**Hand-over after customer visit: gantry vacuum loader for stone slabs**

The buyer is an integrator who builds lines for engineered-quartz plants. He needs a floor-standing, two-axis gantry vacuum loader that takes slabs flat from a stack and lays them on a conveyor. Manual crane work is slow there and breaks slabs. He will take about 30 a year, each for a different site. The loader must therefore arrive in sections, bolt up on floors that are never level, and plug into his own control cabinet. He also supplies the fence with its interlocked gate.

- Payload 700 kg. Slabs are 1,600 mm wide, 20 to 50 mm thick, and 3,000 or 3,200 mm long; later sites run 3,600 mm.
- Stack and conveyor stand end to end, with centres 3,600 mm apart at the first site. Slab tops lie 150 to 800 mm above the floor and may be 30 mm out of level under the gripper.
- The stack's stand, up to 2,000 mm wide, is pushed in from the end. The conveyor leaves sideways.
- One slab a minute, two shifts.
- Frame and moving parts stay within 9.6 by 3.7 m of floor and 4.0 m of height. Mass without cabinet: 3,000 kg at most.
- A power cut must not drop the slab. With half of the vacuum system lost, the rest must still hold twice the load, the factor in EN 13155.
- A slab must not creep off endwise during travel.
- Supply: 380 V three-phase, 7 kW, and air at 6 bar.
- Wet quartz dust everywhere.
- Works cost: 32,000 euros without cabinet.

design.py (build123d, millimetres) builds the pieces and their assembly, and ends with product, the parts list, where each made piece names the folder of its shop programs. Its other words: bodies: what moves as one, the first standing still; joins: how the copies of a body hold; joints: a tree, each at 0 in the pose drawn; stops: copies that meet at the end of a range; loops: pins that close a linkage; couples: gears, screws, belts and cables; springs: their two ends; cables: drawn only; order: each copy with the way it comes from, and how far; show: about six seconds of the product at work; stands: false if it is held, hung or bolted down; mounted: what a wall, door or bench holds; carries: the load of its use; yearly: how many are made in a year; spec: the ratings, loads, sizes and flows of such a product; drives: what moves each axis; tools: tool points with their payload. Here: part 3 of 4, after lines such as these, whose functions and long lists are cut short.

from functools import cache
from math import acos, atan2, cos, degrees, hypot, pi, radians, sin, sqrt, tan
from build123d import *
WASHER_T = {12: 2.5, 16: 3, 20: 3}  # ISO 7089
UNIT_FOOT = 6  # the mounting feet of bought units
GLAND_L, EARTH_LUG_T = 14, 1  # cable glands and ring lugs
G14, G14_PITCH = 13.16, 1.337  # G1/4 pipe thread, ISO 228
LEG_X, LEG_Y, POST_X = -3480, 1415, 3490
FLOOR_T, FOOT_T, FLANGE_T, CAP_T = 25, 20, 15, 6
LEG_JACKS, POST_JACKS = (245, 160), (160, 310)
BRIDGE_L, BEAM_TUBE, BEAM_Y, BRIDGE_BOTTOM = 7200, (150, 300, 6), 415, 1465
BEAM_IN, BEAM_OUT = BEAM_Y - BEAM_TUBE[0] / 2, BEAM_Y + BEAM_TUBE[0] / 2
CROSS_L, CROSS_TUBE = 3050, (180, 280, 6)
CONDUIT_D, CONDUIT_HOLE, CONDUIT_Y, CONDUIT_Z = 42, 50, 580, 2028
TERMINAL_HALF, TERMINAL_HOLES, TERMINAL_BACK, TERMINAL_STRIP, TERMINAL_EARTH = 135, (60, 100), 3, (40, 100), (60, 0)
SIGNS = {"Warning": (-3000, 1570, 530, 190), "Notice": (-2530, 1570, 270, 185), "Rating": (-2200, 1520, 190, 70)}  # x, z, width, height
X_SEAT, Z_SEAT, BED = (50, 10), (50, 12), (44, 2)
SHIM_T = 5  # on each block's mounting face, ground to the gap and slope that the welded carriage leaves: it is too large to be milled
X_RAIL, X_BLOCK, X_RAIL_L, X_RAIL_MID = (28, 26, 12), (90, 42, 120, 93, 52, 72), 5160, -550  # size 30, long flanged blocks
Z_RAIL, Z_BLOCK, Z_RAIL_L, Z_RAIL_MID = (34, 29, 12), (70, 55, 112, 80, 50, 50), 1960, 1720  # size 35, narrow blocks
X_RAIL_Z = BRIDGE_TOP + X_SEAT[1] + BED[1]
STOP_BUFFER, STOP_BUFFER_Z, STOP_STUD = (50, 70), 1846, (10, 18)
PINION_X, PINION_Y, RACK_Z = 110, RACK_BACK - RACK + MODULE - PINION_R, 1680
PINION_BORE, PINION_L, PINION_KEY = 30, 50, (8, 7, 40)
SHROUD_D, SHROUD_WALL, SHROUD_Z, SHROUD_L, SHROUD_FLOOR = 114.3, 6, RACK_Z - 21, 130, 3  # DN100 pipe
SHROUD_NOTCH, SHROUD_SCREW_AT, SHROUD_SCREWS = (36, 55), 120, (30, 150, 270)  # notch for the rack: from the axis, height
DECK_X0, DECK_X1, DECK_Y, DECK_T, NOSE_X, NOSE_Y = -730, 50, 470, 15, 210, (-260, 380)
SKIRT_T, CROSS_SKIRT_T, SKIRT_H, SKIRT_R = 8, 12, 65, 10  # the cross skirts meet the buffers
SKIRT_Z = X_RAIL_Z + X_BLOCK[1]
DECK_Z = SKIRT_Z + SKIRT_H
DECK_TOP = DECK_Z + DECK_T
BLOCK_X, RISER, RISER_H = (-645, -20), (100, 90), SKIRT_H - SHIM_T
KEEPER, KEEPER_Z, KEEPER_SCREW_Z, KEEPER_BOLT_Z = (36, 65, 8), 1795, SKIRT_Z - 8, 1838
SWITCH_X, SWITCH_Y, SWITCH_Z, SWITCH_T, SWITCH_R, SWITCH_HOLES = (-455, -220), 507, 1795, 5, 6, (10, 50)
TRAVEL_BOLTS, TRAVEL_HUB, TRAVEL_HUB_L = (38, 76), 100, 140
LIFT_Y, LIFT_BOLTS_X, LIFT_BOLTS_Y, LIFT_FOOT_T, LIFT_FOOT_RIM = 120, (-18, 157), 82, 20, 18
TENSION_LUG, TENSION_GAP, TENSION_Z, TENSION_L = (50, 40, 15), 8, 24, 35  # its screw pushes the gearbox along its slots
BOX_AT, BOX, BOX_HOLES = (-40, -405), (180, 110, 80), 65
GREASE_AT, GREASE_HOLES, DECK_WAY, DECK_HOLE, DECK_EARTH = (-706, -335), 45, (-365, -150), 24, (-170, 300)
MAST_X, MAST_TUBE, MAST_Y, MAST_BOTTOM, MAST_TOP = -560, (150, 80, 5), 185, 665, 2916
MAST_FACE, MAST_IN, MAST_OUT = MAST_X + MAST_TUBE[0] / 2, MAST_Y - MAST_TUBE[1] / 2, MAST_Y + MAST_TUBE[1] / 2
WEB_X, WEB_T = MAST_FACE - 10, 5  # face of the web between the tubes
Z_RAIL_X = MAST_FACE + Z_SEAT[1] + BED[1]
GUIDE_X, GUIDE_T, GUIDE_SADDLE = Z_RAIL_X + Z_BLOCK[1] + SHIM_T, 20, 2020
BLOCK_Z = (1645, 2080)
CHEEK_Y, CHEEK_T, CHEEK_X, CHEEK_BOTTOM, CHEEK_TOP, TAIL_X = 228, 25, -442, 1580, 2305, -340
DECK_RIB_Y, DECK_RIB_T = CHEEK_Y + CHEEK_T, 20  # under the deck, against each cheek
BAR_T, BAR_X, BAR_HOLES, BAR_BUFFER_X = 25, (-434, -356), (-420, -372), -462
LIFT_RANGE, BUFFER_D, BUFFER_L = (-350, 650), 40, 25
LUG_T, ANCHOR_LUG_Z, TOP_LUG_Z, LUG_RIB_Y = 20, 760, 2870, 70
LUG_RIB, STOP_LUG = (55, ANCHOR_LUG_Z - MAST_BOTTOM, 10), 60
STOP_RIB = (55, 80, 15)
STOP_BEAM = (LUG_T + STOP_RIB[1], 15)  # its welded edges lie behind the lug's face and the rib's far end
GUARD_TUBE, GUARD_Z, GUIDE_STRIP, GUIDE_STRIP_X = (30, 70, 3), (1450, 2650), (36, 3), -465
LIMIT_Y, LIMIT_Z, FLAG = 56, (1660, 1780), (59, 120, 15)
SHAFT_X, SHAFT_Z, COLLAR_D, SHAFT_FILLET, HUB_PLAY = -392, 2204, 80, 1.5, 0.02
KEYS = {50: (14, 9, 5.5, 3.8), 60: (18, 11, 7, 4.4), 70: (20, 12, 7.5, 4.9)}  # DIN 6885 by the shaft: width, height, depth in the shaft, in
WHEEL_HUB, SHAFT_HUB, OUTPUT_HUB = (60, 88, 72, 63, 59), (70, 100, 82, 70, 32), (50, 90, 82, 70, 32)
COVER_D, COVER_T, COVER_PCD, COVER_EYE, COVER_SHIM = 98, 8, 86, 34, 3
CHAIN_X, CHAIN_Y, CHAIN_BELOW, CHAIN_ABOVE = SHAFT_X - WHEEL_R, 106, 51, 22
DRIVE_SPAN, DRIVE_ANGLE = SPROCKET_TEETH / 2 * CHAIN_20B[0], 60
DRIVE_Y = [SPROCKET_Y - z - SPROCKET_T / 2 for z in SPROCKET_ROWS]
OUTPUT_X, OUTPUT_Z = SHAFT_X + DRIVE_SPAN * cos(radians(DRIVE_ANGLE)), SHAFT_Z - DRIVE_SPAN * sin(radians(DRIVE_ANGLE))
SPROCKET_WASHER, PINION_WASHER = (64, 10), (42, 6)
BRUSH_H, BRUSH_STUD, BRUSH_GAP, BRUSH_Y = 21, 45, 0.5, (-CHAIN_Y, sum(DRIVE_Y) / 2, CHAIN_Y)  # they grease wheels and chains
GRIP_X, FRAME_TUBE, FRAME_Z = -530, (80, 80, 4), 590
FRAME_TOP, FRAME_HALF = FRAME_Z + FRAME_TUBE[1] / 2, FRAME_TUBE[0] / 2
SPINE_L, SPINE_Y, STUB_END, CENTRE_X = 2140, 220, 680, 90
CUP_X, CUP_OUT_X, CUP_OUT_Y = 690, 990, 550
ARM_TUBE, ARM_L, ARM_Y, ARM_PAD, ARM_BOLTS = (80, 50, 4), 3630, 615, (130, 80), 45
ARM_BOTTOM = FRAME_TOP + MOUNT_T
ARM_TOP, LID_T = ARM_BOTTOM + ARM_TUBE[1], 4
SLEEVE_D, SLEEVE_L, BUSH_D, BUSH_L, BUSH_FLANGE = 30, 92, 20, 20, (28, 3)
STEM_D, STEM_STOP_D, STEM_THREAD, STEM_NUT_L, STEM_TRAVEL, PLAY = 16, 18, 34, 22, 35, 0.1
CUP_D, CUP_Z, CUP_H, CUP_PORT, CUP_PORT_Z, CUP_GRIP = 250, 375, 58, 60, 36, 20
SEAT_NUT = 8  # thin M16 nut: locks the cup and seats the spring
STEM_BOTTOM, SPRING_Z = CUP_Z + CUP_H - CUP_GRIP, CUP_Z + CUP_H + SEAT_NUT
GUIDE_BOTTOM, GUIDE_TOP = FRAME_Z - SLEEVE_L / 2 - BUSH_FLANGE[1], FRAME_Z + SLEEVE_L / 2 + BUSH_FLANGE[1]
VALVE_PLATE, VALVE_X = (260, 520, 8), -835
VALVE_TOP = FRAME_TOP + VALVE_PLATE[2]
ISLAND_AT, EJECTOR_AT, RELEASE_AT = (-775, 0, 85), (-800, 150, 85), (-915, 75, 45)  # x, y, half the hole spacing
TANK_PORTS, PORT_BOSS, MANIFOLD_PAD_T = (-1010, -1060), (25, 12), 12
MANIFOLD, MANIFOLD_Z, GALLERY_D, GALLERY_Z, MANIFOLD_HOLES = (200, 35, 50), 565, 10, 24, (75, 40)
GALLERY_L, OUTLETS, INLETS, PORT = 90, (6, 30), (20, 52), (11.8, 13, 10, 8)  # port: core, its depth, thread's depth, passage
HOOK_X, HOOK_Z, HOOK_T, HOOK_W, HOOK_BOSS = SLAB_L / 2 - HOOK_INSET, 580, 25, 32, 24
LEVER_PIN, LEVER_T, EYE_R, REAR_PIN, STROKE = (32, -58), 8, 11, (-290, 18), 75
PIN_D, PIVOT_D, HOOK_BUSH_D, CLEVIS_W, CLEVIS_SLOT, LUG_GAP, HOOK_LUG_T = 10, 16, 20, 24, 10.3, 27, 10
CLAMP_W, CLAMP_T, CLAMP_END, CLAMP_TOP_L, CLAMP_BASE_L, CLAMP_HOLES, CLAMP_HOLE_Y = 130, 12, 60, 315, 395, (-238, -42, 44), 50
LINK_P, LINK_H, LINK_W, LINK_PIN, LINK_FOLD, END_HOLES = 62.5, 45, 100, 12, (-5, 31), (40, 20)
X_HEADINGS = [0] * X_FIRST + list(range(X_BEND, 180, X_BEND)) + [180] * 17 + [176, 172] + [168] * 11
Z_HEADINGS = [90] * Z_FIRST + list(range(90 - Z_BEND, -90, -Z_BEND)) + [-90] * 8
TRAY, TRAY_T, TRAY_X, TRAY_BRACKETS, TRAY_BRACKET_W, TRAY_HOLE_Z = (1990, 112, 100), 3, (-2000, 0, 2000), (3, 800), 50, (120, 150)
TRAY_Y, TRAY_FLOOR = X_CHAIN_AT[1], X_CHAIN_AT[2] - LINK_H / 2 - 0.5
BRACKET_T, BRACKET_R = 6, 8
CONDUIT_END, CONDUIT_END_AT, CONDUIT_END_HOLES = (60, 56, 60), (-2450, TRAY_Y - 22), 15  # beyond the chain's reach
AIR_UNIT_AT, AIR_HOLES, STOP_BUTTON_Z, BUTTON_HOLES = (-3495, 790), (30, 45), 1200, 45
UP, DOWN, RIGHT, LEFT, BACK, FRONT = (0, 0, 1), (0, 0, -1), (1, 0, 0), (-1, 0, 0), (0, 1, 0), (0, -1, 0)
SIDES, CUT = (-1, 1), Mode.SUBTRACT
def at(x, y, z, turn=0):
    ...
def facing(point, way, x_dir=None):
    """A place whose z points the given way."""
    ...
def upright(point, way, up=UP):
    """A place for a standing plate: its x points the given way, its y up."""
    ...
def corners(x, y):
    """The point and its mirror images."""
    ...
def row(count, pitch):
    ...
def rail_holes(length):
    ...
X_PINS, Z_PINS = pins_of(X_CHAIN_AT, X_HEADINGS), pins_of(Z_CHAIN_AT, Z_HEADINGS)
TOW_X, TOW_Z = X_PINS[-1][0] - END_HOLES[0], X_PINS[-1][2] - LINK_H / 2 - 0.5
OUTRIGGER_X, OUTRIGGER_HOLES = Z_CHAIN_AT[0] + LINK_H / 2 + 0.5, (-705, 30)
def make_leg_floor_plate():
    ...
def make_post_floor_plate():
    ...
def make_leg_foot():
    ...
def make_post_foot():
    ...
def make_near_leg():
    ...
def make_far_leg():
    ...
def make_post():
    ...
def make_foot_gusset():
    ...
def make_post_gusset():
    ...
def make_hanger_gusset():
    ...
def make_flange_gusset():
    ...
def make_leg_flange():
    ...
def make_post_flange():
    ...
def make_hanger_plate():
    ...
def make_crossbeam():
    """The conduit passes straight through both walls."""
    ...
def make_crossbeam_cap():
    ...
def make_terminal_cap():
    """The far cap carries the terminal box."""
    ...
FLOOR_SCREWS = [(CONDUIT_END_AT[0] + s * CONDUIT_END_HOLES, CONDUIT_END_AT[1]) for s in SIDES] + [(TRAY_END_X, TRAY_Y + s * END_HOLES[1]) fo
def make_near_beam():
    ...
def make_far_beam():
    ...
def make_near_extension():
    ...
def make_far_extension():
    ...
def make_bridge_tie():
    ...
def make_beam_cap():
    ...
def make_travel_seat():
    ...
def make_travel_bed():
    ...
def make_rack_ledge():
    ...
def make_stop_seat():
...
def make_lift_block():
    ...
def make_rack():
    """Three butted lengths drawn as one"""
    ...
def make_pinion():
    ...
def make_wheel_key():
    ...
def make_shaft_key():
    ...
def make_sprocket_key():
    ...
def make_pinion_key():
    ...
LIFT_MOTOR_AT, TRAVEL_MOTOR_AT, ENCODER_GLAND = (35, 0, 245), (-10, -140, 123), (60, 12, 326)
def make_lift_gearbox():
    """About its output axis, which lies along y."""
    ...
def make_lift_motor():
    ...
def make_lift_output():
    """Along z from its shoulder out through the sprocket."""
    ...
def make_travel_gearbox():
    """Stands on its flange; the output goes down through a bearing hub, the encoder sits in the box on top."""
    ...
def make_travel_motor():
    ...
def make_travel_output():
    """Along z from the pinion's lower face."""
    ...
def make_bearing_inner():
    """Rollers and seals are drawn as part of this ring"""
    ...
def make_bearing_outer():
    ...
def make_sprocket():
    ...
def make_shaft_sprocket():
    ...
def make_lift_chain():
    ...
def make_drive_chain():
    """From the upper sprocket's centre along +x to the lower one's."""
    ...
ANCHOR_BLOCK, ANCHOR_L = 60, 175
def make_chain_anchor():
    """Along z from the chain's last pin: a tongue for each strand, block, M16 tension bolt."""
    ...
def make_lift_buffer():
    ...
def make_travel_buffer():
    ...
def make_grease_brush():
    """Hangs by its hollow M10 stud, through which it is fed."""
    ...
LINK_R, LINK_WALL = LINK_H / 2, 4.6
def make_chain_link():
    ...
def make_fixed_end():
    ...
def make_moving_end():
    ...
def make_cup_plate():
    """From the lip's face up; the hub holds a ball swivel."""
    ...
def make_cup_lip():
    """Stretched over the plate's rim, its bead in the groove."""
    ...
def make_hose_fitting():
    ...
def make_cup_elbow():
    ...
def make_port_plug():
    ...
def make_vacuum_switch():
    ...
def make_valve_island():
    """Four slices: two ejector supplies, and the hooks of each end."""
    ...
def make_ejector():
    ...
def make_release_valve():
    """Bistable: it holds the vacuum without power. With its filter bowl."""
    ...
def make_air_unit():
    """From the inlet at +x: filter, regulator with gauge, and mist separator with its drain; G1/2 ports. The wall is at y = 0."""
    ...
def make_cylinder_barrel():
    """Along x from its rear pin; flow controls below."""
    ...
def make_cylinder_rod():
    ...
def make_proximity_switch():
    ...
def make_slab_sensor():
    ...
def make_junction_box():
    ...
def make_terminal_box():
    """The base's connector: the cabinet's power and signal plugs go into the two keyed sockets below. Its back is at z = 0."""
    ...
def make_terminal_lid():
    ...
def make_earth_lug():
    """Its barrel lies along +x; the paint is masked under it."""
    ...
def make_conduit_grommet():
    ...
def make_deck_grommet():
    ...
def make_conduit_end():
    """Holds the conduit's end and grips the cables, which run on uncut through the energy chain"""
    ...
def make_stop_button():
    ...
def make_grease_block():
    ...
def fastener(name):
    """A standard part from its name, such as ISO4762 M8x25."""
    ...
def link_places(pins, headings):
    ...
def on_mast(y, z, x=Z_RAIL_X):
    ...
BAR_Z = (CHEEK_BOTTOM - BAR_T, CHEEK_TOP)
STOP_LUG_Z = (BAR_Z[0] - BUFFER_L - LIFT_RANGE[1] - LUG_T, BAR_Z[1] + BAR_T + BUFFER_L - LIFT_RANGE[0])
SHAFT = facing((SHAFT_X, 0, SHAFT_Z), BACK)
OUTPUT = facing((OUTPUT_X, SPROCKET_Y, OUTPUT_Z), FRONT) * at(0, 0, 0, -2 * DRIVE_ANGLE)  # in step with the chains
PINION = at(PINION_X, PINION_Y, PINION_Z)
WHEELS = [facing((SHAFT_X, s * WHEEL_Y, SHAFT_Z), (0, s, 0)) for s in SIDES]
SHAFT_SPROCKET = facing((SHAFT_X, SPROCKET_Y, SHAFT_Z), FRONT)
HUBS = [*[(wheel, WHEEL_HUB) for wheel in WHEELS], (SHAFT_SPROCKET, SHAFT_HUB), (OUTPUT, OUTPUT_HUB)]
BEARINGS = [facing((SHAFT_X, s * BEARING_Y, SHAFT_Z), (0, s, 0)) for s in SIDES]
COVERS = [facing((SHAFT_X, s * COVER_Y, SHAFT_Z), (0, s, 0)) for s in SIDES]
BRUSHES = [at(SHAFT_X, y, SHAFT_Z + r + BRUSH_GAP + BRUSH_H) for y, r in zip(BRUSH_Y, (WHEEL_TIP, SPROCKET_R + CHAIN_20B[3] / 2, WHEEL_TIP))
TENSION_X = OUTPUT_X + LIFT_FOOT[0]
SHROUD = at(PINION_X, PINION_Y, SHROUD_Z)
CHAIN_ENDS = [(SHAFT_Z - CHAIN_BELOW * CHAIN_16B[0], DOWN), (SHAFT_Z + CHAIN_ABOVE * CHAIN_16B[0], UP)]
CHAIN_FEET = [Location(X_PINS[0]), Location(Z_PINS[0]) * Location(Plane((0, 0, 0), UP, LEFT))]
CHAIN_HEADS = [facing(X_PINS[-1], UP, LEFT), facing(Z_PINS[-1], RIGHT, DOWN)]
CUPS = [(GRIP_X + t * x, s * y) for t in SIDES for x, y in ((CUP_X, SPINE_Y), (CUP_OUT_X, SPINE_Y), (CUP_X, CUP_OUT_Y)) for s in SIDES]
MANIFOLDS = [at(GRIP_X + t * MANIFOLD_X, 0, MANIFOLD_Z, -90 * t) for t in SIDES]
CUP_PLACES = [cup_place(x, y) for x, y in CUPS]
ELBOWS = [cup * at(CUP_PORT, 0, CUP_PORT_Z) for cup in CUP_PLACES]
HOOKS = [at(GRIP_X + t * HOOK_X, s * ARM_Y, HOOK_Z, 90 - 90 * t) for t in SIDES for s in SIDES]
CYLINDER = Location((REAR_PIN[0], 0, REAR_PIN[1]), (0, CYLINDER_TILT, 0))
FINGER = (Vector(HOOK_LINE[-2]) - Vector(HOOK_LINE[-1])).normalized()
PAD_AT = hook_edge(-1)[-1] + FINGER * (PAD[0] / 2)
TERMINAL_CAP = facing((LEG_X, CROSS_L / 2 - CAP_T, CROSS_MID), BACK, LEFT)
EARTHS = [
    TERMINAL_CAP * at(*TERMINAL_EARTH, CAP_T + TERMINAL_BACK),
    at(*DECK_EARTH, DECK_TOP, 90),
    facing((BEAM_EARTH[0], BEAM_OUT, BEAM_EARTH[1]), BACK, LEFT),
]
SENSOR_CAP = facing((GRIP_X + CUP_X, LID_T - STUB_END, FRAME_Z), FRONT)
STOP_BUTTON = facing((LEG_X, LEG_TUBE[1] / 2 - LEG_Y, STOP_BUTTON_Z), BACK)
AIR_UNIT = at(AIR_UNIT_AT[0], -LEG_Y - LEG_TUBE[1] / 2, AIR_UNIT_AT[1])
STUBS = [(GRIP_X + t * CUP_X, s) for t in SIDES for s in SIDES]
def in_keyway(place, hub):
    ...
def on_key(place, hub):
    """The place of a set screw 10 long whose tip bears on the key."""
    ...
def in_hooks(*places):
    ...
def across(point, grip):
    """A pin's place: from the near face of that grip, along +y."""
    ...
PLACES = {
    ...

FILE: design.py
    **{f"{name} plate": [facing((x, -BEAM_OUT, z), FRONT)] for name, (x, z, _, _) in SIGNS.items()},
    "Terminal box": [TERMINAL_CAP * at(0, 0, CAP_T)],
    "Terminal lid": [TERMINAL_CAP * at(0, 0, CAP_T)],
    "Terminal screw": [TERMINAL_CAP * at(x, y, CAP_T + TERMINAL_BACK) for x, y in corners(*TERMINAL_HOLES)],
    "Earth lug": EARTHS,
    "Earth screw": [lug * at(0, 0, EARTH_LUG_T) for lug in EARTHS],
    "Conduit grommet": [facing((LEG_X + s * CROSS_TUBE[0] / 2, CONDUIT_Y, CONDUIT_Z), (s, 0, 0)) for s in SIDES],
    "Conduit end": [at(*CONDUIT_END_AT, TRAY_FLOOR)],
    "Tray floor screw": [facing((x, y, TRAY_FLOOR - TRAY_T), DOWN) for x, y in FLOOR_SCREWS],
    "Air unit": [AIR_UNIT],
    "Air unit screw": [AIR_UNIT * facing((s * AIR_HOLES[0], -4, AIR_HOLES[1]), FRONT) for s in SIDES],
    "Stop button": [STOP_BUTTON],
    "Button screw": [STOP_BUTTON * at(s * BUTTON_HOLES, 0, UNIT_FOOT) for s in SIDES],
    # carriage
    "Deck": [at(0, 0, DECK_Z)],
    "Front skirt": [upright(((DECK_X0 + DECK_X1) / 2, SKIRT_T - DECK_Y, SKIRT_Z + SKIRT_H / 2), RIGHT)],
    "Back skirt": [upright(((DECK_X0 + DECK_X1) / 2, DECK_Y, SKIRT_Z + SKIRT_H / 2), RIGHT)],
    "Cross skirt": [upright((x, 0, SKIRT_Z + SKIRT_H / 2), BACK) for x in (DECK_X0, DECK_X1 - CROSS_SKIRT_T)],
    "Deck rib": [upright(((DECK_X0 + DECK_X1) / 2, y, SKIRT_Z + SKIRT_H / 2), RIGHT) for y in (-DECK_RIB_Y, DECK_RIB_Y + DECK_RIB_T)],
    "Nose skirt": [at(DECK_X1, sum(NOSE_Y) / 2, SKIRT_Z)],
    "Riser": [at(x, s * BEAM_Y, SKIRT_Z + SHIM_T) for s in SIDES for x in BLOCK_X],
    "Travel shim": [at(x, s * BEAM_Y, SKIRT_Z) for s in SIDES for x in BLOCK_X],
    "Block keeper": [upright((x, -DECK_Y, KEEPER_Z + KEEPER[1] / 2), RIGHT) for x in BLOCK_X],
    "Keeper bolt": [facing((x, -DECK_Y - KEEPER[2], KEEPER_BOLT_Z), FRONT) for x in BLOCK_X],
    "Keeper screw": [facing((x, -BEAM_Y - X_BLOCK[0] / 2 - 25, KEEPER_SCREW_Z), FRONT) for x in BLOCK_X],
    "Travel block": [at(x, s * BEAM_Y, X_RAIL_Z, 0 if x == BLOCK_X[0] else 180) for s in SIDES for x in BLOCK_X],
    "Travel block screw": [at(x, y, DECK_Z) for x, y in BLOCK_BOLTS],
    "Switch bracket": [at(x, -DECK_Y, SWITCH_Z, -90) for x in SWITCH_X],
    "Switch screw": [facing((x + s * SWITCH_HOLES[0], -DECK_Y - SWITCH_T, SWITCH_Z + SWITCH_HOLES[1]), FRONT) for x in SWITCH_X for s in SIDES],
    "Proximity switch": [at(x, -SWITCH_Y, SWITCH_Z) for x in SWITCH_X] + [on_mast(LIMIT_Y, z, GUIDE_X + GUIDE_T) for z in LIMIT_Z],
    "Tow bracket": [at(TOW_X, DECK_Y, TOW_Z)],
    "Tow screw": [facing((TOW_X + u, DECK_Y + BRACKET_T, TOW_HOLE_Z), BACK) for u in TOW_SCREWS],
    "Outrigger": [at(OUTRIGGER_X, 0, DECK_TOP)],
    "Outrigger bolt": [at(x, y, DECK_TOP + BRACKET_T) for x, y in OUTRIGGER_BOLTS],
    "Junction box": [at(*BOX_AT, DECK_TOP)],
    "Grease block": [at(*GREASE_AT, DECK_TOP, 90)],
    "Deck grommet": [at(*DECK_WAY, DECK_TOP)],
    "Deck screw": [at(x, y, DECK_TOP + UNIT_FOOT) for x, y in BOX_SCREWS + GREASE_SCREWS],
    "Tower cheek": [upright((SHAFT_X, y, SHAFT_Z), RIGHT) for y in (-CHEEK_Y, CHEEK_Y + CHEEK_T)],
    "Guide plate": [upright((GUIDE_X, 0, BLOCK_Z[0]), BACK)],
    "Lift block": [facing((Z_RAIL_X, s * MAST_Y, z), RIGHT, UP if z == BLOCK_Z[0] else DOWN) for s in SIDES for z in BLOCK_Z],
    "Lift shim": [on_mast(s * MAST_Y, z, GUIDE_X - SHIM_T) for s in SIDES for z in BLOCK_Z],
    "Lift block screw": [on_mast(y, z, GUIDE_X + GUIDE_T) for y, z in GUIDE_SCREWS],
    "Stop bar": [at(BAR_BUFFER_X, 0, z) for z in BAR_Z],
    "Stop bar screw": [facing((x, s * (CHEEK_Y + CHEEK_T / 2), z), way) for z, way in ((BAR_Z[0], DOWN), (BAR_Z[1] + BAR_T, UP)) for x in BAR_HOLES
        for s in SIDES],
    "Lift buffer": [facing((BAR_BUFFER_X, 0, BAR_Z[0]), DOWN), at(BAR_BUFFER_X, 0, BAR_Z[1] + BAR_T)],
    "Grease brush": BRUSHES,
    "Brush nut": [at(SHAFT_X, y, BAR_Z[1] + BAR_T) for y in BRUSH_Y],
    "Tension lug": [upright((TENSION_X - TENSION_GAP - TENSION_LUG[2], LIFT_Y, DECK_TOP + TENSION_LUG[1] / 2), BACK)],
    "Tension screw": [facing((TENSION_X - TENSION_L, LIFT_Y, DECK_TOP + TENSION_Z), LEFT)],
    # drives
    "Travel gearbox": [at(PINION_X, PINION_Y, DECK_TOP)],
    "Travel motor": [at(PINION_X, PINION_Y, DECK_TOP) * facing(TRAVEL_MOTOR_AT, FRONT, UP)],
    "Travel output": [PINION],
    "Gearbox bolt": [facing((x, y, DECK_Z - WASHER_T[12]), DOWN) for x, y in NOSE_BOLTS + LIFT_BOLTS],
    "Gearbox washer": [facing((x, y, DECK_Z), DOWN) for x, y in NOSE_BOLTS + LIFT_BOLTS],
    "Pinion": [PINION],
    "Pinion key": [PINION * facing((PINION_BORE / 2 - 4, 0, PINION_L / 2), RIGHT)],
    "Pinion washer": [PINION * facing((0, 0, 0), DOWN)],
    "Pinion screw": [PINION * facing((0, 0, -PINION_WASHER[1]), DOWN)],
    "Pinion shroud": [SHROUD],
    "Shroud floor": [SHROUD * at(0, 0, -SHROUD_FLOOR)],
    "Shroud screw": [SHROUD * at(0, 0, SHROUD_SCREW_AT, angle) * facing((TRAVEL_HUB / 2 + 8, 0, 0), RIGHT) for angle in SHROUD_SCREWS],
    "Lift gearbox": [at(OUTPUT_X, LIFT_Y, OUTPUT_Z)],
    "Lift motor": [at(OUTPUT_X, LIFT_Y, OUTPUT_Z) * at(*LIFT_MOTOR_AT)],
    "Lift output": [OUTPUT],
    "Lift shaft": [SHAFT],
    "Pin wheel": WHEELS,
    "Shaft sprocket": [SHAFT_SPROCKET],
    "Sprocket": [OUTPUT],
    "Wheel key": [in_keyway(wheel, WHEEL_HUB) for wheel in WHEELS],
    "Shaft key": [in_keyway(SHAFT_SPROCKET, SHAFT_HUB)],
    "Sprocket key": [in_keyway(OUTPUT, OUTPUT_HUB)],
    "Hub screw": [on_key(*hub) for hub in HUBS],
    "Sprocket washer": [OUTPUT * at(0, 0, OUTPUT_HUB[2])],
    "Sprocket bolt": [OUTPUT * at(0, 0, OUTPUT_HUB[2] + SPROCKET_WASHER[1])],
    "Drive chain": [facing((SHAFT_X, y, SHAFT_Z), BACK) * at(0, 0, 0, DRIVE_ANGLE) for y in DRIVE_Y],
    "Bearing inner": BEARINGS,
    "Bearing outer": BEARINGS,
    "Bearing housing": COVERS,
    "Housing shim": [cover * at(0, 0, -COVER_SHIM) for cover in COVERS],
    "Cover screw": [cover * at(x, y, COVER_T) for cover in COVERS for x, y in COVER_HOLES],
    # mast
    "Mast tube": [at(MAST_X, s * MAST_Y, MAST_BOTTOM) for s in SIDES],
    "Mast web": [on_mast(0, (MAST_TOP + MAST_BOTTOM) / 2, WEB_X - WEB_T)],
    "Lift seat": [on_mast(s * MAST_Y, Z_RAIL_MID, MAST_FACE) for s in SIDES],
    "Lift bed": [on_mast(s * MAST_Y, Z_RAIL_MID, MAST_FACE + Z_SEAT[1]) for s in SIDES],
    "Mast cap": [at(MAST_X, 0, MAST_TOP)],
    "Mast foot": [at(GRIP_X, 0, MAST_BOTTOM - FLANGE_T)],
    "Anchor lug": [at(CHAIN_X, 0, z) for z in (ANCHOR_LUG_Z, TOP_LUG_Z)],
    "Lug rib": [upright((WEB_X + LUG_RIB[0] / 2, s * LUG_RIB_Y + LUG_RIB[2] / 2, MAST_BOTTOM + LUG_RIB[1] / 2), RIGHT) for s in SIDES],
    "Stop lug": [at(WEB_X + STOP_LUG / 2, 0, z) for z in STOP_LUG_Z],
    "Stop rib": [upright((WEB_X + STOP_RIB[0] / 2, STOP_RIB[2] / 2, z + (LUG_T + s * STOP_BEAM[0]) / 2), RIGHT) for z, s in zip(STOP_LUG_Z, SIDES)],
    "Stop beam": [upright((WEB_X - WEB_T - STOP_BEAM[1], 0, z + (LUG_T + s * STOP_RIB[1]) / 2), BACK) for z, s in zip(STOP_LUG_Z, SIDES)],
    "Limit flag": [upright((WEB_X + FLAG[0] / 2, LIMIT_Y + FLAG[2] / 2, z - end), RIGHT) for z, end in zip(LIMIT_Z, LIFT_RANGE[::-1])],
    "Chain guard": [at(WEB_X + GUARD_TUBE[0] / 2, s * CHAIN_Y, GUARD_Z[0]) for s in SIDES],
    "Guide strip": [facing((GUIDE_STRIP_X, s * CHAIN_Y + t * GUARD_TUBE[1] / 2, sum(GUARD_Z) / 2), (0, t, 0), UP) for s in SIDES for t in SIDES],
    "Mast tie": [upright((TIE_X - TIE_T, 0, TIE_Z), BACK)],

    "Lift rail": [on_mast(s * MAST_Y, Z_RAIL_MID) for s in SIDES],
    "Lift rail screw": [on_mast(s * MAST_Y, Z_RAIL_MID + z, Z_RAIL_X + Z_RAIL[1] - Z_RAIL[2]) for s in SIDES for z in rail_holes(Z_RAIL_L)],
    "Lift chain": [facing((CHAIN_X, s * CHAIN_Y, SHAFT_Z), BACK, UP) for s in SIDES],
    "Chain anchor": [facing((CHAIN_X, s * CHAIN_Y, z), way) for z, way in CHAIN_ENDS for s in SIDES],
    "Chain nut": [facing((CHAIN_X, s * CHAIN_Y, z), way, BACK)
        for z, way in ((ANCHOR_LUG_Z + LUG_T, UP), (TOP_LUG_Z, DOWN), (ANCHOR_LUG_Z, DOWN), (TOP_LUG_Z + LUG_T, UP)) for s in SIDES],
    "Mast bolt": [at(GRIP_X + x, y, MAST_BOTTOM + WASHER_T[16]) for x, y in MOUNT_BOLTS],
    "Mast washer": [at(GRIP_X + x, y, MAST_BOTTOM) for x, y in MOUNT_BOLTS],
    # energy chains
    "Chain link": link_places(X_PINS, X_HEADINGS) + link_places(Z_PINS, Z_HEADINGS),
    "Fixed end": CHAIN_FEET,
    "Moving end": CHAIN_HEADS,
    "Chain end screw": [end * facing((way * END_HOLES[0], s * END_HOLES[1], -LINK_R - 0.5 - t), DOWN)
        for end, way, t in ((CHAIN_HEADS[0], 1, BRACKET_T), (CHAIN_FEET[1], -1, BRACKET_T), (CHAIN_HEADS[1], 1, TIE_T)) for s in SIDES],
    # gripper
    "Spine": [at(GRIP_X, s * SPINE_Y, FRAME_Z) for s in SIDES],
    "Port boss": [at(x, s * SPINE_Y, FRAME_TOP) for s in SIDES for x in TANK_PORTS],
    "Cross tube": [at(GRIP_X + t * x, 0, FRAME_Z, 90) for x in (CUP_X, CENTRE_X) for t in SIDES],
    "Manifold pad": [m * upright((0, MANIFOLD[1] / 2 + MANIFOLD_PAD_T, MANIFOLD[2] / 2), RIGHT) for m in MANIFOLDS],
    "Stub": [at(x, s * STUB_Y, FRAME_Z, 90 * s) for x, s in STUBS],
    "Frame cap": [facing((GRIP_X + t * (SPINE_L / 2 - LID_T), s * SPINE_Y, FRAME_Z), (t, 0, 0)) for t in SIDES
        for s in SIDES] + [facing((x, s * (STUB_END - LID_T), FRAME_Z), (0, s, 0)) for x, s in STUBS[:2] + STUBS[3:]],
    "Sensor cap": [SENSOR_CAP],
    "Slab sensor": [SENSOR_CAP * facing((*SENSOR_AT, 0), DOWN)],
    "Sensor screw": [SENSOR_CAP * at(SENSOR_AT[0] + s * SENSOR_HOLES, SENSOR_AT[1], LID_T) for s in SIDES],
    "Mount plate": [at(GRIP_X, 0, FRAME_TOP)],
    "Valve plate": [at(VALVE_X, 0, FRAME_TOP)],
    "Arm pad": [at(x, s * ARM_Y, FRAME_TOP) for x, s in STUBS],
    "Arm": [at(GRIP_X, s * ARM_Y, (ARM_BOTTOM + ARM_TOP) / 2) for s in SIDES],
    "Arm cap": [facing((GRIP_X + t * (ARM_L / 2 - LID_T), s * ARM_Y, (ARM_BOTTOM + ARM_TOP) / 2), (t, 0, 0)) for t in SIDES for s in SIDES],
    "Arm spacer": [at(x + t * ARM_BOLTS, s * ARM_Y, ARM_BOTTOM) for s in SIDES for x, _ in STUBS[::2] for t in SIDES],
    "Arm bolt": [at(x + t * ARM_BOLTS, s * ARM_Y, ARM_TOP + WASHER_T[12]) for x, s in STUBS for t in SIDES],
    "Arm washer": [at(x + t * ARM_BOLTS, s * ARM_Y, ARM_TOP) for x, s in STUBS for t in SIDES],
    "Guide sleeve": [at(x, y, FRAME_Z) for x, y in CUPS],
    "Guide bush": [facing((x, y, FRAME_Z + s * SLEEVE_L / 2), (0, 0, s)) for s in SIDES for x, y in CUPS],
    "Cup stem": [at(x, y, STEM_BOTTOM) for x, y in CUPS],
    "Cup spring": [at(x, y, SPRING_Z) for x, y in CUPS],
    "Seat nut": [at(x, y, SPRING_Z - SEAT_NUT) for x, y in CUPS],
    "Stem washer": [at(x, y, GUIDE_TOP) for x, y in CUPS],
    "Stem nut": [at(x, y, GUIDE_TOP + WASHER_T[12]) for x, y in CUPS],
    "Cup plate": CUP_PLACES,
    "Cup lip": CUP_PLACES,
    "Cup elbow": ELBOWS,
    "Manifold": MANIFOLDS,
    "Manifold screw": [m * facing((s * MANIFOLD_HOLES[0], -MANIFOLD[1] / 2, MANIFOLD_HOLES[1]), FRONT) for m in MANIFOLDS for s in SIDES],
    "Hose fitting": [
        *[m * facing((x, 0, 0), DOWN) for m in MANIFOLDS for x in row(*OUTLETS)],
        *[m * at(s * x, 0, MANIFOLD[2]) for m, ports in zip(MANIFOLDS, (INLETS, INLETS[1:])) for x in ports for s in SIDES],
        *[at(x, s * SPINE_Y, FRAME_TOP + PORT_BOSS[1]) for s in SIDES for x in TANK_PORTS],
    ],
    "Port plug": [m * facing((s * MANIFOLD[0] / 2, 0, GALLERY_Z), (s, 0, 0), UP) for m in MANIFOLDS for s in SIDES],
    "Vacuum switch": [MANIFOLDS[1] * at(s * INLETS[0], 0, MANIFOLD[2]) for s in SIDES],
    "Valve island": [at(ISLAND_AT[0], 0, VALVE_TOP, 90)],
    "Ejector": [at(EJECTOR_AT[0], s * EJECTOR_AT[1], VALVE_TOP) for s in SIDES],
    "Release valve": [at(RELEASE_AT[0], s * RELEASE_AT[1], VALVE_TOP, 90) for s in SIDES],
    "Valve screw": [at(x, y, VALVE_TOP + UNIT_FOOT) for x, y in UNIT_SCREWS],
    # hooks
    "Clamp plate": in_hooks(at(CLAMP_END - CLAMP_TOP_L / 2, 0, ARM_TOP - HOOK_Z)),
    "Hook base": in_hooks(at(CLAMP_END - CLAMP_BASE_L / 2, 0, LUG_H)),
    "Clamp bolt": in_hooks(*[at(u, v, ARM_TOP + CLAMP_T - HOOK_Z) for u, v in CLAMP_BOLTS]),
    "Hook lug": in_hooks(*[upright((0, s * (LUG_GAP + HOOK_LUG_T) / 2, 0), RIGHT) for s in SIDES]),
    "Cylinder lug": in_hooks(upright((REAR_PIN[0], 0, REAR_PIN[1]), RIGHT)),
    "Hook": in_hooks(upright((0, 0, 0), RIGHT)),
    "Hook lever": in_hooks(upright((LEVER_PIN[0], 0, LEVER_PIN[1]), RIGHT)),
    "Hook bush": in_hooks(upright((0, 0, 0), RIGHT)),
    "Hook pad": in_hooks(facing((PAD_AT.X, 0, PAD_AT.Y), (-FINGER.Y, 0, FINGER.X), (FINGER.X, 0, FINGER.Y))),
    "Hook pin": in_hooks(across((0, 0), LUG_GAP + 2 * HOOK_LUG_T)),
    "Hook clip": in_hooks(across((0, 0), LUG_GAP + 2 * HOOK_LUG_T) * at(0, 0, HOOK_PIN[1], -90)),
    "Cylinder barrel": in_hooks(CYLINDER),
    "Cylinder rod": in_hooks(CYLINDER),
    "Clevis pin": in_hooks(*[across(p, CLEVIS_W) for p in (REAR_PIN, LEVER_PIN)]),
    "Clevis clip": in_hooks(*[across(p, CLEVIS_W) * at(0, 0, CLEVIS_PIN[1], -90) for p in (REAR_PIN, LEVER_PIN)]),
}

# Screws are grade 8.8 and set with medium threadlocker, pipe threads with sealant; the hooks' clamp bolts take 25 N m, so as not to dent the arm.
FASTENERS = {
    "Foot bolt": "ISO4017 M20x45", "Foot washer": "ISO7089 M20", "Jack screw": "ISO4017 M20x70", "Jack nut": "ISO4032 M20",
    "Flange bolt": "ISO4017 M20x60", "Flange nut": "ISO7040 M20", "Travel rail screw": "ISO4762 M8x25", "Rack screw": "ISO4762 M8x35",
    "Stop bolt": "ISO4017 M12x35", "Cam screw": "ISO4762 M6x12", "Tray screw": "ISO4762 M6x12", "Terminal screw": "ISO4762 M6x10",
    "Earth screw": "ISO4762 M6x10", "Tray floor screw": "ISO4762 M6x12", "Air unit screw": "ISO4762 M6x12", "Button screw": "ISO4762 M5x12",
    "Keeper screw": "ISO4026 M8x25", "Travel block screw": "ISO4762 M10x80", "Switch screw": "ISO4762 M6x12", "Tow screw": "ISO4762 M8x14",
    "Outrigger bolt": "ISO4017 M10x20", "Deck screw": "ISO4762 M6x16", "Lift block screw": "ISO4762 M8x35", "Stop bar screw": "ISO4762 M10x40",
    "Gearbox bolt": "ISO4017 M12x35", "Gearbox washer": "ISO7089 M12", "Pinion screw": "ISO4762 M10x25", "Shroud screw": "ISO4026 M6x8",
    "Hub screw": "ISO4026 M8x10", "Sprocket bolt": "ISO4017 M16x35", "Tension screw": f"ISO4017 M10x{TENSION_L}", "Brush nut": "ISO4032 M10",
    "Stop washer": "ISO7089 M12", "Glide screw": "ISO4762 M5x12", "Keeper bolt": "ISO4017 M8x16",
    "Cover screw": "ISO4762 M6x25", "Lift rail screw": "ISO4762 M8x30", "Chain nut": "ISO4032 M16", "Mast bolt": "ISO4017 M16x35",
    "Mast washer": "ISO7089 M16", "Chain end screw": "ISO4762 M6x16", "Sensor screw": "ISO4762 M5x12", "Arm bolt": "ISO4017 M12x70",
    "Arm washer": "ISO7089 M12", "Seat nut": "ISO4035 M16", "Stem washer": "ISO7089 M12", "Stem nut": "ISO7040 M12",
    "Manifold screw": "ISO4762 M6x45", "Valve screw": "ISO4762 M6x12", "Clamp bolt": "ISO4017 M10x80", "Hook clip": "DIN6799 12", "Clevis clip": "DIN6799 8",
}


def copies(name, piece=None):
    piece = piece or fastener(FASTENERS[name])
    return [place * piece for place in PLACES[name]]


if __name__ == "__main__":
    assembly = Compound(children=[
        *copies("Leg floor plate", make_leg_floor_plate()),  # Leg floor plate
        *copies("Post floor plate", make_post_floor_plate()),  # Post floor plate
        *copies("Leg foot", make_leg_foot()),  # Leg foot
        *copies("Post foot", make_post_foot()),  # Post foot
        *copies("Near leg", make_near_leg()),  # Near leg
        *copies("Far leg", make_far_leg()),  # Far leg
        *copies("Post", make_post()),  # Post
        *copies("Foot gusset", make_foot_gusset()),  # Foot gusset
        *copies("Post gusset", make_post_gusset()),  # Post gusset
        *copies("Hanger gusset", make_hanger_gusset()),  # Hanger gusset
        *copies("Flange gusset", make_flange_gusset()),  # Flange gusset
        *copies("Leg flange", make_leg_flange()),  # Leg flange
        *copies("Post flange", make_post_flange()),  # Post flange
        *copies("Hanger plate", make_hanger_plate()),  # Hanger plate
        *copies("Crossbeam", make_crossbeam()),  # Crossbeam
        *copies("Crossbeam cap", make_crossbeam_cap()),  # Crossbeam cap
        *copies("Terminal cap", make_terminal_cap()),  # Terminal cap
        *copies("Foot bolt"),  # Foot bolt
        *copies("Foot washer"),  # Foot washer
        *copies("Jack screw"),  # Jack screw
        *copies("Jack nut"),  # Jack nut
        *copies("Flange bolt"),  # Flange bolt
        *copies("Flange nut"),  # Flange nut
        *copies("Near beam", make_near_beam()),  # Near beam
        *copies("Far beam", make_far_beam()),  # Far beam
        *copies("Near extension", make_near_extension()),  # Near extension
        *copies("Far extension", make_far_extension()),  # Far extension
        *copies("Bridge tie", make_bridge_tie()),  # Bridge tie
        *copies("Beam cap", make_beam_cap()),  # Beam cap
        *copies("Travel seat", make_travel_seat()),  # Travel seat
        *copies("Travel bed", make_travel_bed()),  # Travel bed
        *copies("Rack ledge", make_rack_ledge()),  # Rack ledge
        *copies("Travel rail", make_travel_rail()),  # Travel rail
        *copies("Travel rail screw"),  # Travel rail screw
        *copies("Rack", make_rack()),  # Rack
        *copies("Rack screw"),  # Rack screw
        *copies("Stop seat", make_stop_seat()),  # Stop seat
        *copies("Stop key", make_stop_key()),  # Stop key
        *copies("Stop foot", make_stop_foot()),  # Stop foot
        *copies("Stop post", make_stop_post()),  # Stop post
        *copies("Stop washer"),  # Stop washer
        *copies("Stop bolt"),  # Stop bolt
        *copies("Travel buffer", make_travel_buffer()),  # Travel buffer
        *copies("Switch cam", make_switch_cam()),  # Switch cam
        *copies("Cam screw"),  # Cam screw
        *copies("Tray", make_tray()),  # Tray
        *copies("Middle tray", make_middle_tray()),  # Middle tray
        *copies("Tray bracket", make_tray_bracket()),  # Tray bracket
        *copies("Tray screw"),  # Tray screw
        *copies("Glide bar", make_glide_bar()),  # Glide bar
        *copies("Glide screw"),  # Glide screw
        *copies("Warning plate", make_warning_plate()),  # Warning plate
        *copies("Notice plate", make_notice_plate()),  # Notice plate
        *copies("Rating plate", make_rating_plate()),  # Rating plate
        *copies("Terminal box", make_terminal_box()),  # Terminal box
        *copies("Terminal lid", make_terminal_lid()),  # Terminal lid
        *copies("Terminal screw"),  # Terminal screw
        *copies("Earth lug", make_earth_lug()),  # Earth lug
        *copies("Earth screw"),  # Earth screw
        *copies("Conduit grommet", make_conduit_grommet()),  # Conduit grommet
        *copies("Conduit end", make_conduit_end()),  # Conduit end
        *copies("Tray floor screw"),  # Tray floor screw
        *copies("Air unit", make_air_unit()),  # Air unit
        *copies("Air unit screw"),  # Air unit screw
        *copies("Stop button", make_stop_button()),  # Stop button
        *copies("Button screw"),  # Button screw
        *copies("Deck", make_deck()),  # Deck
        *copies("Front skirt", make_front_skirt()),  # Front skirt
        *copies("Back skirt", make_back_skirt()),  # Back skirt
        *copies("Cross skirt", make_cross_skirt()),  # Cross skirt
        *copies("Deck rib", make_deck_rib()),  # Deck rib
        *copies("Nose skirt", make_nose_skirt()),  # Nose skirt
        *copies("Riser", make_riser()),  # Riser
        *copies("Travel shim", make_travel_shim()),  # Travel shim
        *copies("Block keeper", make_block_keeper()),  # Block keeper
        *copies("Keeper bolt"),  # Keeper bolt
        *copies("Keeper screw"),  # Keeper screw
        *copies("Travel block", make_travel_block()),  # Travel block
        *copies("Travel block screw"),  # Travel block screw
        *copies("Switch bracket", make_switch_bracket()),  # Switch bracket
        *copies("Switch screw"),  # Switch screw
        *copies("Proximity switch", make_proximity_switch()),  # Proximity switch
        *copies("Tow bracket", make_tow_bracket()),  # Tow bracket
        *copies("Tow screw"),  # Tow screw
        *copies("Outrigger", make_outrigger()),  # Outrigger
        *copies("Outrigger bolt"),  # Outrigger bolt
        *copies("Junction box", make_junction_box()),  # Junction box
        *copies("Grease block", make_grease_block()),  # Grease block
        *copies("Deck grommet", make_deck_grommet()),  # Deck grommet
        *copies("Deck screw"),  # Deck screw
        *copies("Tower cheek", make_tower_cheek()),  # Tower cheek
        *copies("Guide plate", make_guide_plate()),  # Guide plate
        *copies("Lift block", make_lift_block()),  # Lift block
        *copies("Lift shim", make_lift_shim()),  # Lift shim
        *copies("Lift block screw"),  # Lift block screw
        *copies("Stop bar", make_stop_bar()),  # Stop bar
        *copies("Stop bar screw"),  # Stop bar screw
        *copies("Lift buffer", make_lift_buffer()),  # Lift buffer
        *copies("Grease brush", make_grease_brush()),  # Grease brush
        *copies("Brush nut"),  # Brush nut
        *copies("Tension lug", make_tension_lug()),  # Tension lug
        *copies("Tension screw"),  # Tension screw
        *copies("Travel gearbox", make_travel_gearbox()),  # Travel gearbox
        *copies("Travel motor", make_travel_motor()),  # Travel motor
        *copies("Travel output", make_travel_output()),  # Travel output
        *copies("Gearbox bolt"),  # Gearbox bolt
        *copies("Gearbox washer"),  # Gearbox washer
        *copies("Pinion", make_pinion()),  # Pinion
        *copies("Pinion key", make_pinion_key()),  # Pinion key
        *copies("Pinion washer", make_pinion_washer()),  # Pinion washer
        *copies("Pinion screw"),  # Pinion screw
        *copies("Pinion shroud", make_pinion_shroud()),  # Pinion shroud
        *copies("Shroud floor", make_shroud_floor()),  # Shroud floor
        *copies("Shroud screw"),  # Shroud screw
        *copies("Lift gearbox", make_lift_gearbox()),  # Lift gearbox
        *copies("Lift motor", make_lift_motor()),  # Lift motor
        *copies("Lift output", make_lift_output()),  # Lift output
        *copies("Lift shaft", make_lift_shaft()),  # Lift shaft
        *copies("Pin wheel", make_pin_wheel()),  # Pin wheel
        *copies("Shaft sprocket", make_shaft_sprocket()),  # Shaft sprocket
        *copies("Sprocket", make_sprocket()),  # Sprocket
        *copies("Wheel key", make_wheel_key()),  # Wheel key
        *copies("Shaft key", make_shaft_key()),  # Shaft key
        *copies("Sprocket key", make_sprocket_key()),  # Sprocket key
        *copies("Hub screw"),  # Hub screw
        *copies("Sprocket washer", make_sprocket_washer()),  # Sprocket washer
        *copies("Sprocket bolt"),  # Sprocket bolt
        *copies("Drive chain", make_drive_chain()),  # Drive chain
        *copies("Bearing inner", make_bearing_inner()),  # Bearing inner
        *copies("Bearing outer", make_bearing_outer()),  # Bearing outer
        *copies("Bearing housing", make_bearing_housing()),  # Bearing housing
        *copies("Housing shim", make_housing_shim()),  # Housing shim
        *copies("Cover screw"),  # Cover screw
        *copies("Mast tube", make_mast_tube()),  # Mast tube
        *copies("Mast web", make_mast_web()),  # Mast web
        *copies("Lift seat", make_lift_seat()),  # Lift seat
        *copies("Lift bed", make_lift_bed()),  # Lift bed
        *copies("Mast cap", make_mast_cap()),  # Mast cap
        *copies("Mast foot", make_mast_foot()),  # Mast foot
        *copies("Anchor lug", make_anchor_lug()),  # Anchor lug
        *copies("Lug rib", make_lug_rib()),  # Lug rib
        *copies("Stop lug", make_stop_lug()),  # Stop lug
        *copies("Stop rib", make_stop_rib()),  # Stop rib
        *copies("Stop beam", make_stop_beam()),  # Stop beam
        *copies("Limit flag", make_limit_flag()),  # Limit flag
        *copies("Chain guard", make_chain_guard()),  # Chain guard
        *copies("Guide strip", make_guide_strip()),  # Guide strip
        *copies("Mast tie", make_mast_tie()),  # Mast tie
        *copies("Lift rail", make_lift_rail()),  # Lift rail
        *copies("Lift rail screw"),  # Lift rail screw
        *copies("Lift chain", make_lift_chain()),  # Lift chain
        *copies("Chain anchor", make_chain_anchor()),  # Chain anchor
        *copies("Chain nut"),  # Chain nut
        *copies("Mast bolt"),  # Mast bolt
        *copies("Mast washer"),  # Mast washer
        *copies("Chain link", make_chain_link()),  # Chain link
        *copies("Fixed end", make_fixed_end()),  # Fixed end
        *copies("Moving end", make_moving_end()),  # Moving end
        *copies("Chain end screw"),  # Chain end screw
        *copies("Spine", make_spine()),  # Spine
        *copies("Port boss", make_port_boss()),  # Port boss
        *copies("Cross tube", make_cross_tube()),  # Cross tube
        *copies("Manifold pad", make_manifold_pad()),  # Manifold pad
        *copies("Stub", make_stub()),  # Stub
        *copies("Frame cap", make_frame_cap()),  # Frame cap
        *copies("Sensor cap", make_sensor_cap()),  # Sensor cap
        *copies("Slab sensor", make_slab_sensor()),  # Slab sensor
        *copies("Sensor screw"),  # Sensor screw
        *copies("Mount plate", make_mount_plate()),  # Mount plate
        *copies("Valve plate", make_valve_plate()),  # Valve plate
        *copies("Arm pad", make_arm_pad()),  # Arm pad
        *copies("Arm", make_arm()),  # Arm
        *copies("Arm cap", make_arm_cap()),  # Arm cap
        *copies("Arm spacer", make_arm_spacer()),  # Arm spacer
        *copies("Arm bolt"),  # Arm bolt
        *copies("Arm washer"),  # Arm washer
        *copies("Guide sleeve", make_guide_sleeve()),  # Guide sleeve
        *copies("Guide bush", make_guide_bush()),  # Guide bush
        *copies("Cup stem", make_cup_stem()),  # Cup stem
        *copies("Cup spring", make_cup_spring()),  # Cup spring
        *copies("Seat nut"),  # Seat nut
        *copies("Stem washer"),  # Stem washer
        *copies("Stem nut"),  # Stem nut
        *copies("Cup plate", make_cup_plate()),  # Cup plate
        *copies("Cup lip", make_cup_lip()),  # Cup lip
        *copies("Cup elbow", make_cup_elbow()),  # Cup elbow
        *copies("Manifold", make_manifold()),  # Manifold
        *copies("Manifold screw"),  # Manifold screw
        *copies("Hose fitting", make_hose_fitting()),  # Hose fitting
        *copies("Port plug", make_port_plug()),  # Port plug
        *copies("Vacuum switch", make_vacuum_switch()),  # Vacuum switch
        *copies("Valve island", make_valve_island()),  # Valve island
        *copies("Ejector", make_ejector()),  # Ejector
        *copies("Release valve", make_release_valve()),  # Release valve
        *copies("Valve screw"),  # Valve screw
        *copies("Clamp plate", make_clamp_plate()),  # Clamp plate
        *copies("Hook base", make_hook_base()),  # Hook base
        *copies("Clamp bolt"),  # Clamp bolt
        *copies("Hook lug", make_hook_lug()),  # Hook lug
        *copies("Cylinder lug", make_cylinder_lug()),  # Cylinder lug
        *copies("Hook", make_hook()),  # Hook
        *copies("Hook lever", make_hook_lever()),  # Hook lever
        *copies("Hook bush", make_hook_bush()),  # Hook bush
        *copies("Hook pad", make_hook_pad()),  # Hook pad
        *copies("Hook pin", make_hook_pin()),  # Hook pin
        *copies("Hook clip"),  # Hook clip
        *copies("Cylinder barrel", make_cylinder_barrel()),  # Cylinder barrel
        *copies("Cylinder rod", make_cylinder_rod()),  # Cylinder rod
        *copies("Clevis pin", make_clevis_pin()),  # Clevis pin
        *copies("Clevis clip"),  # Clevis clip
    ])


# ---------------------------------------------------------------- what the pieces are
GREY, YELLOW, STEEL = "#b6bab5 paint", "#f7ad00 paint", "mild steel S235"
MADE = {
    (STEEL, GREY): [
        "Leg floor plate", "Post floor plate", "Leg foot", "Post foot", "Near leg", "Far leg", "Post", "Foot gusset", "Post gusset", "Hanger gusset",
        "Flange gusset", "Leg flange", "Post flange", "Hanger plate", "Crossbeam", "Crossbeam cap", "Terminal cap", "Near beam", "Far beam",
        "Near extension", "Far extension", "Bridge tie", "Beam cap", "Travel seat", "Rack ledge", "Tray", "Middle tray",
        "Tray bracket", "Stop seat", "Stop key",
    ],
    (STEEL, YELLOW): [
        "Tension lug", "Guide strip", "Switch cam", "Deck", "Front skirt", "Back skirt", "Cross skirt", "Deck rib", "Nose skirt", "Riser", "Block keeper",
        "Switch bracket", "Tow bracket", "Outrigger", "Tower cheek", "Guide plate", "Bearing housing", "Sprocket washer", "Pinion washer", "Mast tube",
        "Mast web", "Lift seat", "Mast cap", "Mast foot", "Anchor lug", "Lug rib", "Stop lug", "Stop beam", "Limit flag", "Chain guard", "Mast tie",
        "Spine", "Port boss", "Cross tube", "Manifold pad", "Stub", "Frame cap", "Sensor cap", "Mount plate", "Valve plate", "Arm pad", "Arm",
        "Arm cap", "Guide sleeve", "Arm spacer", "Clamp plate", "Hook base", "Hook lug", "Cylinder lug", "Hook", "Hook lever", "Stop rib",
    ],
    (STEEL, "black paint"): ["Pinion shroud", "Shroud floor"],
    ("structural steel S355", YELLOW): ["Stop bar", "Stop foot", "Stop post"],
    (STEEL, "steel"): ["Travel shim", "Lift shim"],
    (STEEL, "zinc steel"): ["Housing shim"],
    ("acetal (POM)", "black plastic"): ["Glide bar"],
    ("aluminium 5052-H32", "aluminium"): ["Warning plate", "Notice plate", "Rating plate"],
    ("aluminium 6061-T6", "aluminium"): ["Manifold"],
    ("alloy steel 42CrMo4", "steel"): ["Lift shaft"],
    ("case-hardening steel 16MnCr5", "blackened steel"): ["Pin wheel"],
    ("steel C45", "zinc steel"): ["Cup stem", "Hook pin", "Clevis pin"],
    ("phosphor bronze", "bronze"): ["Guide bush", "Hook bush"],
    ("spring steel", "blackened steel"): ["Cup spring"],
    ("rubber NBR", "black rubber"): ["Hook pad"],
}


def thread(male, d, pitch, starts, way, length):
    return [{"male": male, "d": d, "pitch": pitch, "from": list(p), "to": [a + b * length for a, b in zip(p, way)]} for p in starts]


def bought(name, material, finish, grams, *threads):
    return {"bought": name, "material": material, "finish": finish, "grams": grams, **({"threads": sum(threads, [])} if threads else {})}


def block_threads(size, d, pitch, depth):
    return thread(False, d, pitch, [(x, y, size[1]) for x, y in corners(size[4] / 2, size[5] / 2)], DOWN, depth)


def hub_thread(hub):
    bore, outside, _, _, screw_at = hub
    return thread(False, 8, 1.25, [(outside / 2, 0, screw_at)], LEFT, (outside - bore) / 2 - KEYS[bore][3])


def end_threads(way):
    return thread(False, 6, 1, [(way * END_HOLES[0], s * END_HOLES[1], -LINK_R - 0.5) for s in SIDES], UP, 10.5)


X_GUIDE, Z_GUIDE = "linear guide size 30, rail 5160 with two long flanged ball blocks", "linear guide size 35, rail 1960 with two ball blocks"
X_MOTOR = "geared motor 380 V 1.5 kW, helical-bevel 10:1, with 20 N m brake, encoder, thermistor and glands"
Z_MOTOR = "geared motor 380 V 4 kW, helical-bevel 35:1, 850 N m, with 60 N m brake, encoder, thermistor and glands"
RACK_SET, MAST_CHAIN = "rack and pinion set, module 3, 30 teeth, hardened", "duplex roller chain 16B-2, 73 links, hardened rollers, with M16 anchor bolts"
ROLLER_BEARING = "sealed spherical roller bearing BS2-2206-2RS/C3, 30 x 62 x 25"
CYLINDER_UNIT, CUP_UNIT = "air cylinder 32 x 75 with clevises, flow controls and reed switches", "suction plate 250 with ball swivel"
E_CHAIN, RESIN = "energy chain 36 x 80, pitch 62.5, for gliding", "steel-filled epoxy levelling resin"
TERMINALS = "terminal box 275 x 270 x 140 with five glands and two keyed multipole sockets, IP65, 380 V 16 A and 24 V 3 A"
PIPE_STUD, M8_STUD = thread(True, G14, G14_PITCH, [(0, 0, 0)], DOWN, 8), thread(True, 8, 1.25, [(0, 0, 0)], DOWN, 12)
BOUGHT = {
    "Travel rail": bought(X_GUIDE, "bearing steel 100Cr6", "#55525e paint", 23000),
    "Travel bed": bought(RESIN, "epoxy resin", "dark grey plastic", 1100),
    "Lift bed": bought(RESIN, "epoxy resin", "dark grey plastic", 380),
    "Travel block": bought(X_GUIDE, "bearing steel 100Cr6", "steel", 1440, block_threads(X_BLOCK, 10, 1.5, 18)),
    "Lift rail": bought(Z_GUIDE, "bearing steel 100Cr6", "steel", 12300),
    "Lift block": bought(Z_GUIDE, "bearing steel 100Cr6", "steel", 1450, block_threads(Z_BLOCK, 8, 1.25, 12)),
    "Rack": bought(RACK_SET, "steel C45", "blackened steel", 28000),
    "Pinion": bought(RACK_SET, "steel C45", "blackened steel", 1650),
    "Pinion key": bought("parallel key DIN 6885 A 8x7x40", "steel C45", "steel", 17),
    "Wheel key": bought("parallel key DIN 6885 A 18x11x63", "steel C45", "steel", 92),
    "Shaft key": bought("parallel key DIN 6885 A 20x12x70", "steel C45", "steel", 124),
    "Sprocket key": bought("parallel key DIN 6885 A 14x9x70", "steel C45", "steel", 66),
    "Travel gearbox": bought(X_MOTOR, "cast iron", "#30343c paint", 28000, thread(False, 12, 1.75, [(x, y, 0) for x, y in corners(*TRAVEL_BOLTS)], UP, 20)),
    "Travel motor": bought(X_MOTOR, "aluminium A380", "#22252c paint", 22000),
    "Travel output": bought(X_MOTOR, "alloy steel 42CrMo4", "steel", 4400, thread(False, 10, 1.5, [(0, 0, 1)], UP, 24)),
    "Lift gearbox": bought(Z_MOTOR, "cast iron", "#7a7478 paint", 34000,
        thread(False, 12, 1.75, [(x - OUTPUT_X, y - LIFT_Y, DECK_TOP - OUTPUT_Z) for x, y in LIFT_BOLTS], UP, LIFT_FOOT_T)),
    "Lift motor": bought(Z_MOTOR, "aluminium A380", "#96949c paint", 36000),
    "Lift output": bought(Z_MOTOR, "alloy steel 42CrMo4", "steel", 5400, thread(False, 16, 2, [(0, 0, OUTPUT_HUB[2] - 1)], DOWN, 36)),
    "Sprocket": bought("sprocket for two 20B-1 chains, 13 teeth, hardened, bore 50", "steel C45", "blackened steel", 4400, hub_thread(OUTPUT_HUB)),
    "Shaft sprocket": bought("sprocket for two 20B-1 chains, 13 teeth, hardened, bore 70", "steel C45", "blackened steel", 3700, hub_thread(SHAFT_HUB)),
    "Drive chain": bought("roller chain 20B-1, 26 links, 43 at most over its connecting pin", "steel C45", "blackened steel", 3100),  # both clips to the front
    "Lift chain": bought(MAST_CHAIN, "steel C45", "blackened steel", 10000),
    "Chain anchor": bought(MAST_CHAIN, "steel C45", "zinc steel", 950, thread(True, 16, 2, [(0, 0, ANCHOR_BLOCK)], UP, ANCHOR_L - ANCHOR_BLOCK)),
    "Bearing inner": bought(ROLLER_BEARING, "bearing steel 100Cr6", "steel", 140),
    "Bearing outer": bought(ROLLER_BEARING, "bearing steel 100Cr6", "steel", 200),
    "Lift buffer": bought("polyurethane buffer 40 x 25 on a steel plate with M8 stud", "TPU", "black rubber", 60, M8_STUD),
    "Travel buffer": bought("cellular polyurethane buffer 50 x 70, 240 J over 50 mm at 12 kN, on a steel plate with M10 stud", "TPU", "black rubber", 150,
        thread(True, STOP_STUD[0], 1.5, [(0, 0, 0)], DOWN, STOP_STUD[1])),
    "Grease brush": bought("chain lubricating brush 66 wide with hollow M10 stud", "brass C360", "brass", 90,
        thread(True, 10, 1.5, [(0, 0, 0)], UP, BRUSH_STUD)),
    "Chain link": bought(E_CHAIN + ", link", "PA6-GF30", "black plastic", 85),
    "Fixed end": bought(E_CHAIN + ", fixed end bracket with tie comb", "PA6-GF30", "black plastic", 90, end_threads(-1)),
    "Moving end": bought(E_CHAIN + ", moving end bracket with tie comb", "PA6-GF30", "black plastic", 90, end_threads(1)),
    "Cup plate": bought(CUP_UNIT, "aluminium A356", "aluminium", 1900, thread(False, 16, 2, [(0, 0, CUP_H)], DOWN, 24),
        thread(False, G14, G14_PITCH, [(CUP_PORT, 0, CUP_PORT_Z)], DOWN, 10)),
    "Cup lip": bought(CUP_UNIT, "rubber NBR", "black rubber", 220),
    "Cup elbow": bought("push-in swivel elbow G1/4 for 10 mm hose", "brass C360", "nickel", 35, PIPE_STUD),
    "Hose fitting": bought("push-in fitting G1/4 for 10 mm hose", "brass C360", "nickel", 25, PIPE_STUD),
    "Port plug": bought("screw plug G1/4", "brass C360", "nickel", 18, PIPE_STUD),
    "Vacuum switch": bought("vacuum switch 24 V, G1/4", "PBT-GF30", "black plastic", 70, PIPE_STUD),
    "Valve island": bought("valve island, four bistable 5/2 valves 24 V 2 W, with inputs and pressure switch", "aluminium 6061-T6", "#3a3c42 plastic", 1600),
    "Ejector": bought("multi-stage vacuum ejector 300 l/min with check valve and silencer", "aluminium 6061-T6", "black plastic", 650),
    "Release valve": bought("bistable 3/2 vacuum valve 24 V 5 W with filter", "aluminium 6061-T6", "#3a3c42 plastic", 600),
    "Air unit": bought("air filter, regulator and mist separator G1/2", "aluminium A380", "#a8a49c paint", 1500),
    "Cylinder barrel": bought(CYLINDER_UNIT, "aluminium 6063-T6", "aluminium", 650),
    "Cylinder rod": bought(CYLINDER_UNIT, "steel C45", "chrome", 280),
    "Proximity switch": bought("inductive safety proximity switch M18, two channels, 24 V, 8 mm", "brass C360", "nickel", 70,
        thread(True, 18, 1, [(0, 0, 0)], DOWN, 40)),
    "Slab sensor": bought("laser distance sensor 24 V", "ABS", "black plastic", 60, thread(False, 5, 0.8, [(s * SENSOR_HOLES, 0, 0) for s in SIDES], UP, 12)),
    "Junction box": bought("junction box 180 x 110 x 80 with five cable glands, IP65", "ABS", "#ece8e4 plastic", 600),
    "Terminal box": bought(TERMINALS, "steel DC01", "#e4dcdc paint", 4400),
    "Terminal lid": bought(TERMINALS, "steel DC01", "#e4dcdc paint", 1100),
    "Earth lug": bought("ring cable lug M6 for 6 mm2", "copper", "tin", 3),
    "Conduit grommet": bought("grommet for a 50 hole in a 6 wall", "rubber EPDM", "black rubber", 14),
    "Deck grommet": bought("grommet for a 24 hole in a 15 wall", "rubber EPDM", "black rubber", 8),

    "Conduit end": bought("conduit gland M50 on a foot, with a sealing insert that grips the cables", "PA6-GF30", "black plastic", 200,
        thread(False, 6, 1, [(s * CONDUIT_END_HOLES, 0, 0) for s in SIDES], UP, 12)),
    "Stop button": bought("emergency stop button in a box, two channels", "PC", "#c0281e plastic", 200),
    "Grease block": bought("progressive distributor for fluid grease, eleven outlets", "brass C360", "brass", 700),
}
THREADS = {
    "Cup stem": thread(True, 16, 2, [(0, 0, 0)], UP, STEM_THREAD - 4) + thread(True, 12, 1.75, [(0, 0, STEM_L)], DOWN, STEM_NUT_L - 3),
    **{name: thread(False, 20, 2.5, [(x, y, 0) for x, y in corners(*jacks)], UP, FOOT_T)
        for name, jacks in (("Leg foot", LEG_JACKS), ("Post foot", POST_JACKS))},
    "Stop bar": thread(False, 8, 1.25, [(0, 0, 0)], UP, BAR_T) + thread(False, 10, 1.5, [(SHAFT_X - BAR_BUFFER_X, y, 0) for y in BRUSH_Y], UP, BAR_T),
}


def of(*names):
    """All copies of these pieces."""
    return [f"{name}-{i + 1}" for name in names for i in range(len(PLACES[name]))]


def some(name, *numbers):
    return [f"{name}-{n}" for n in numbers]


def share(k, n, *names):
    """The k-th of n equal shares of each piece's copies."""
    return [copy for name in names for copy in of(name)[k * len(PLACES[name]) // n:(k + 1) * len(PLACES[name]) // n]]


def joined(how, these, *those):
    return [[a, b, how] for a in these for group in those for b in group]


def paired(how, these, those):
    return [[a, b, how] for a, b in zip(these, those)]


# ---------------------------------------------------------------- bodies, joins, joints
CUP_NAMES, HOOK_NAMES = [f"cup {i + 1}" for i in range(len(CUPS))], [f"hook {i + 1}" for i in range(len(HOOKS))]
X_LINKS, Z_LINKS = [f"travel link {i + 1}" for i in range(len(X_HEADINGS))], [f"lift link {i + 1}" for i in range(len(Z_HEADINGS))]
CUP_PIECES = ("Cup stem", "Seat nut", "Stem washer", "Stem nut", "Cup plate", "Cup lip", "Cup elbow")
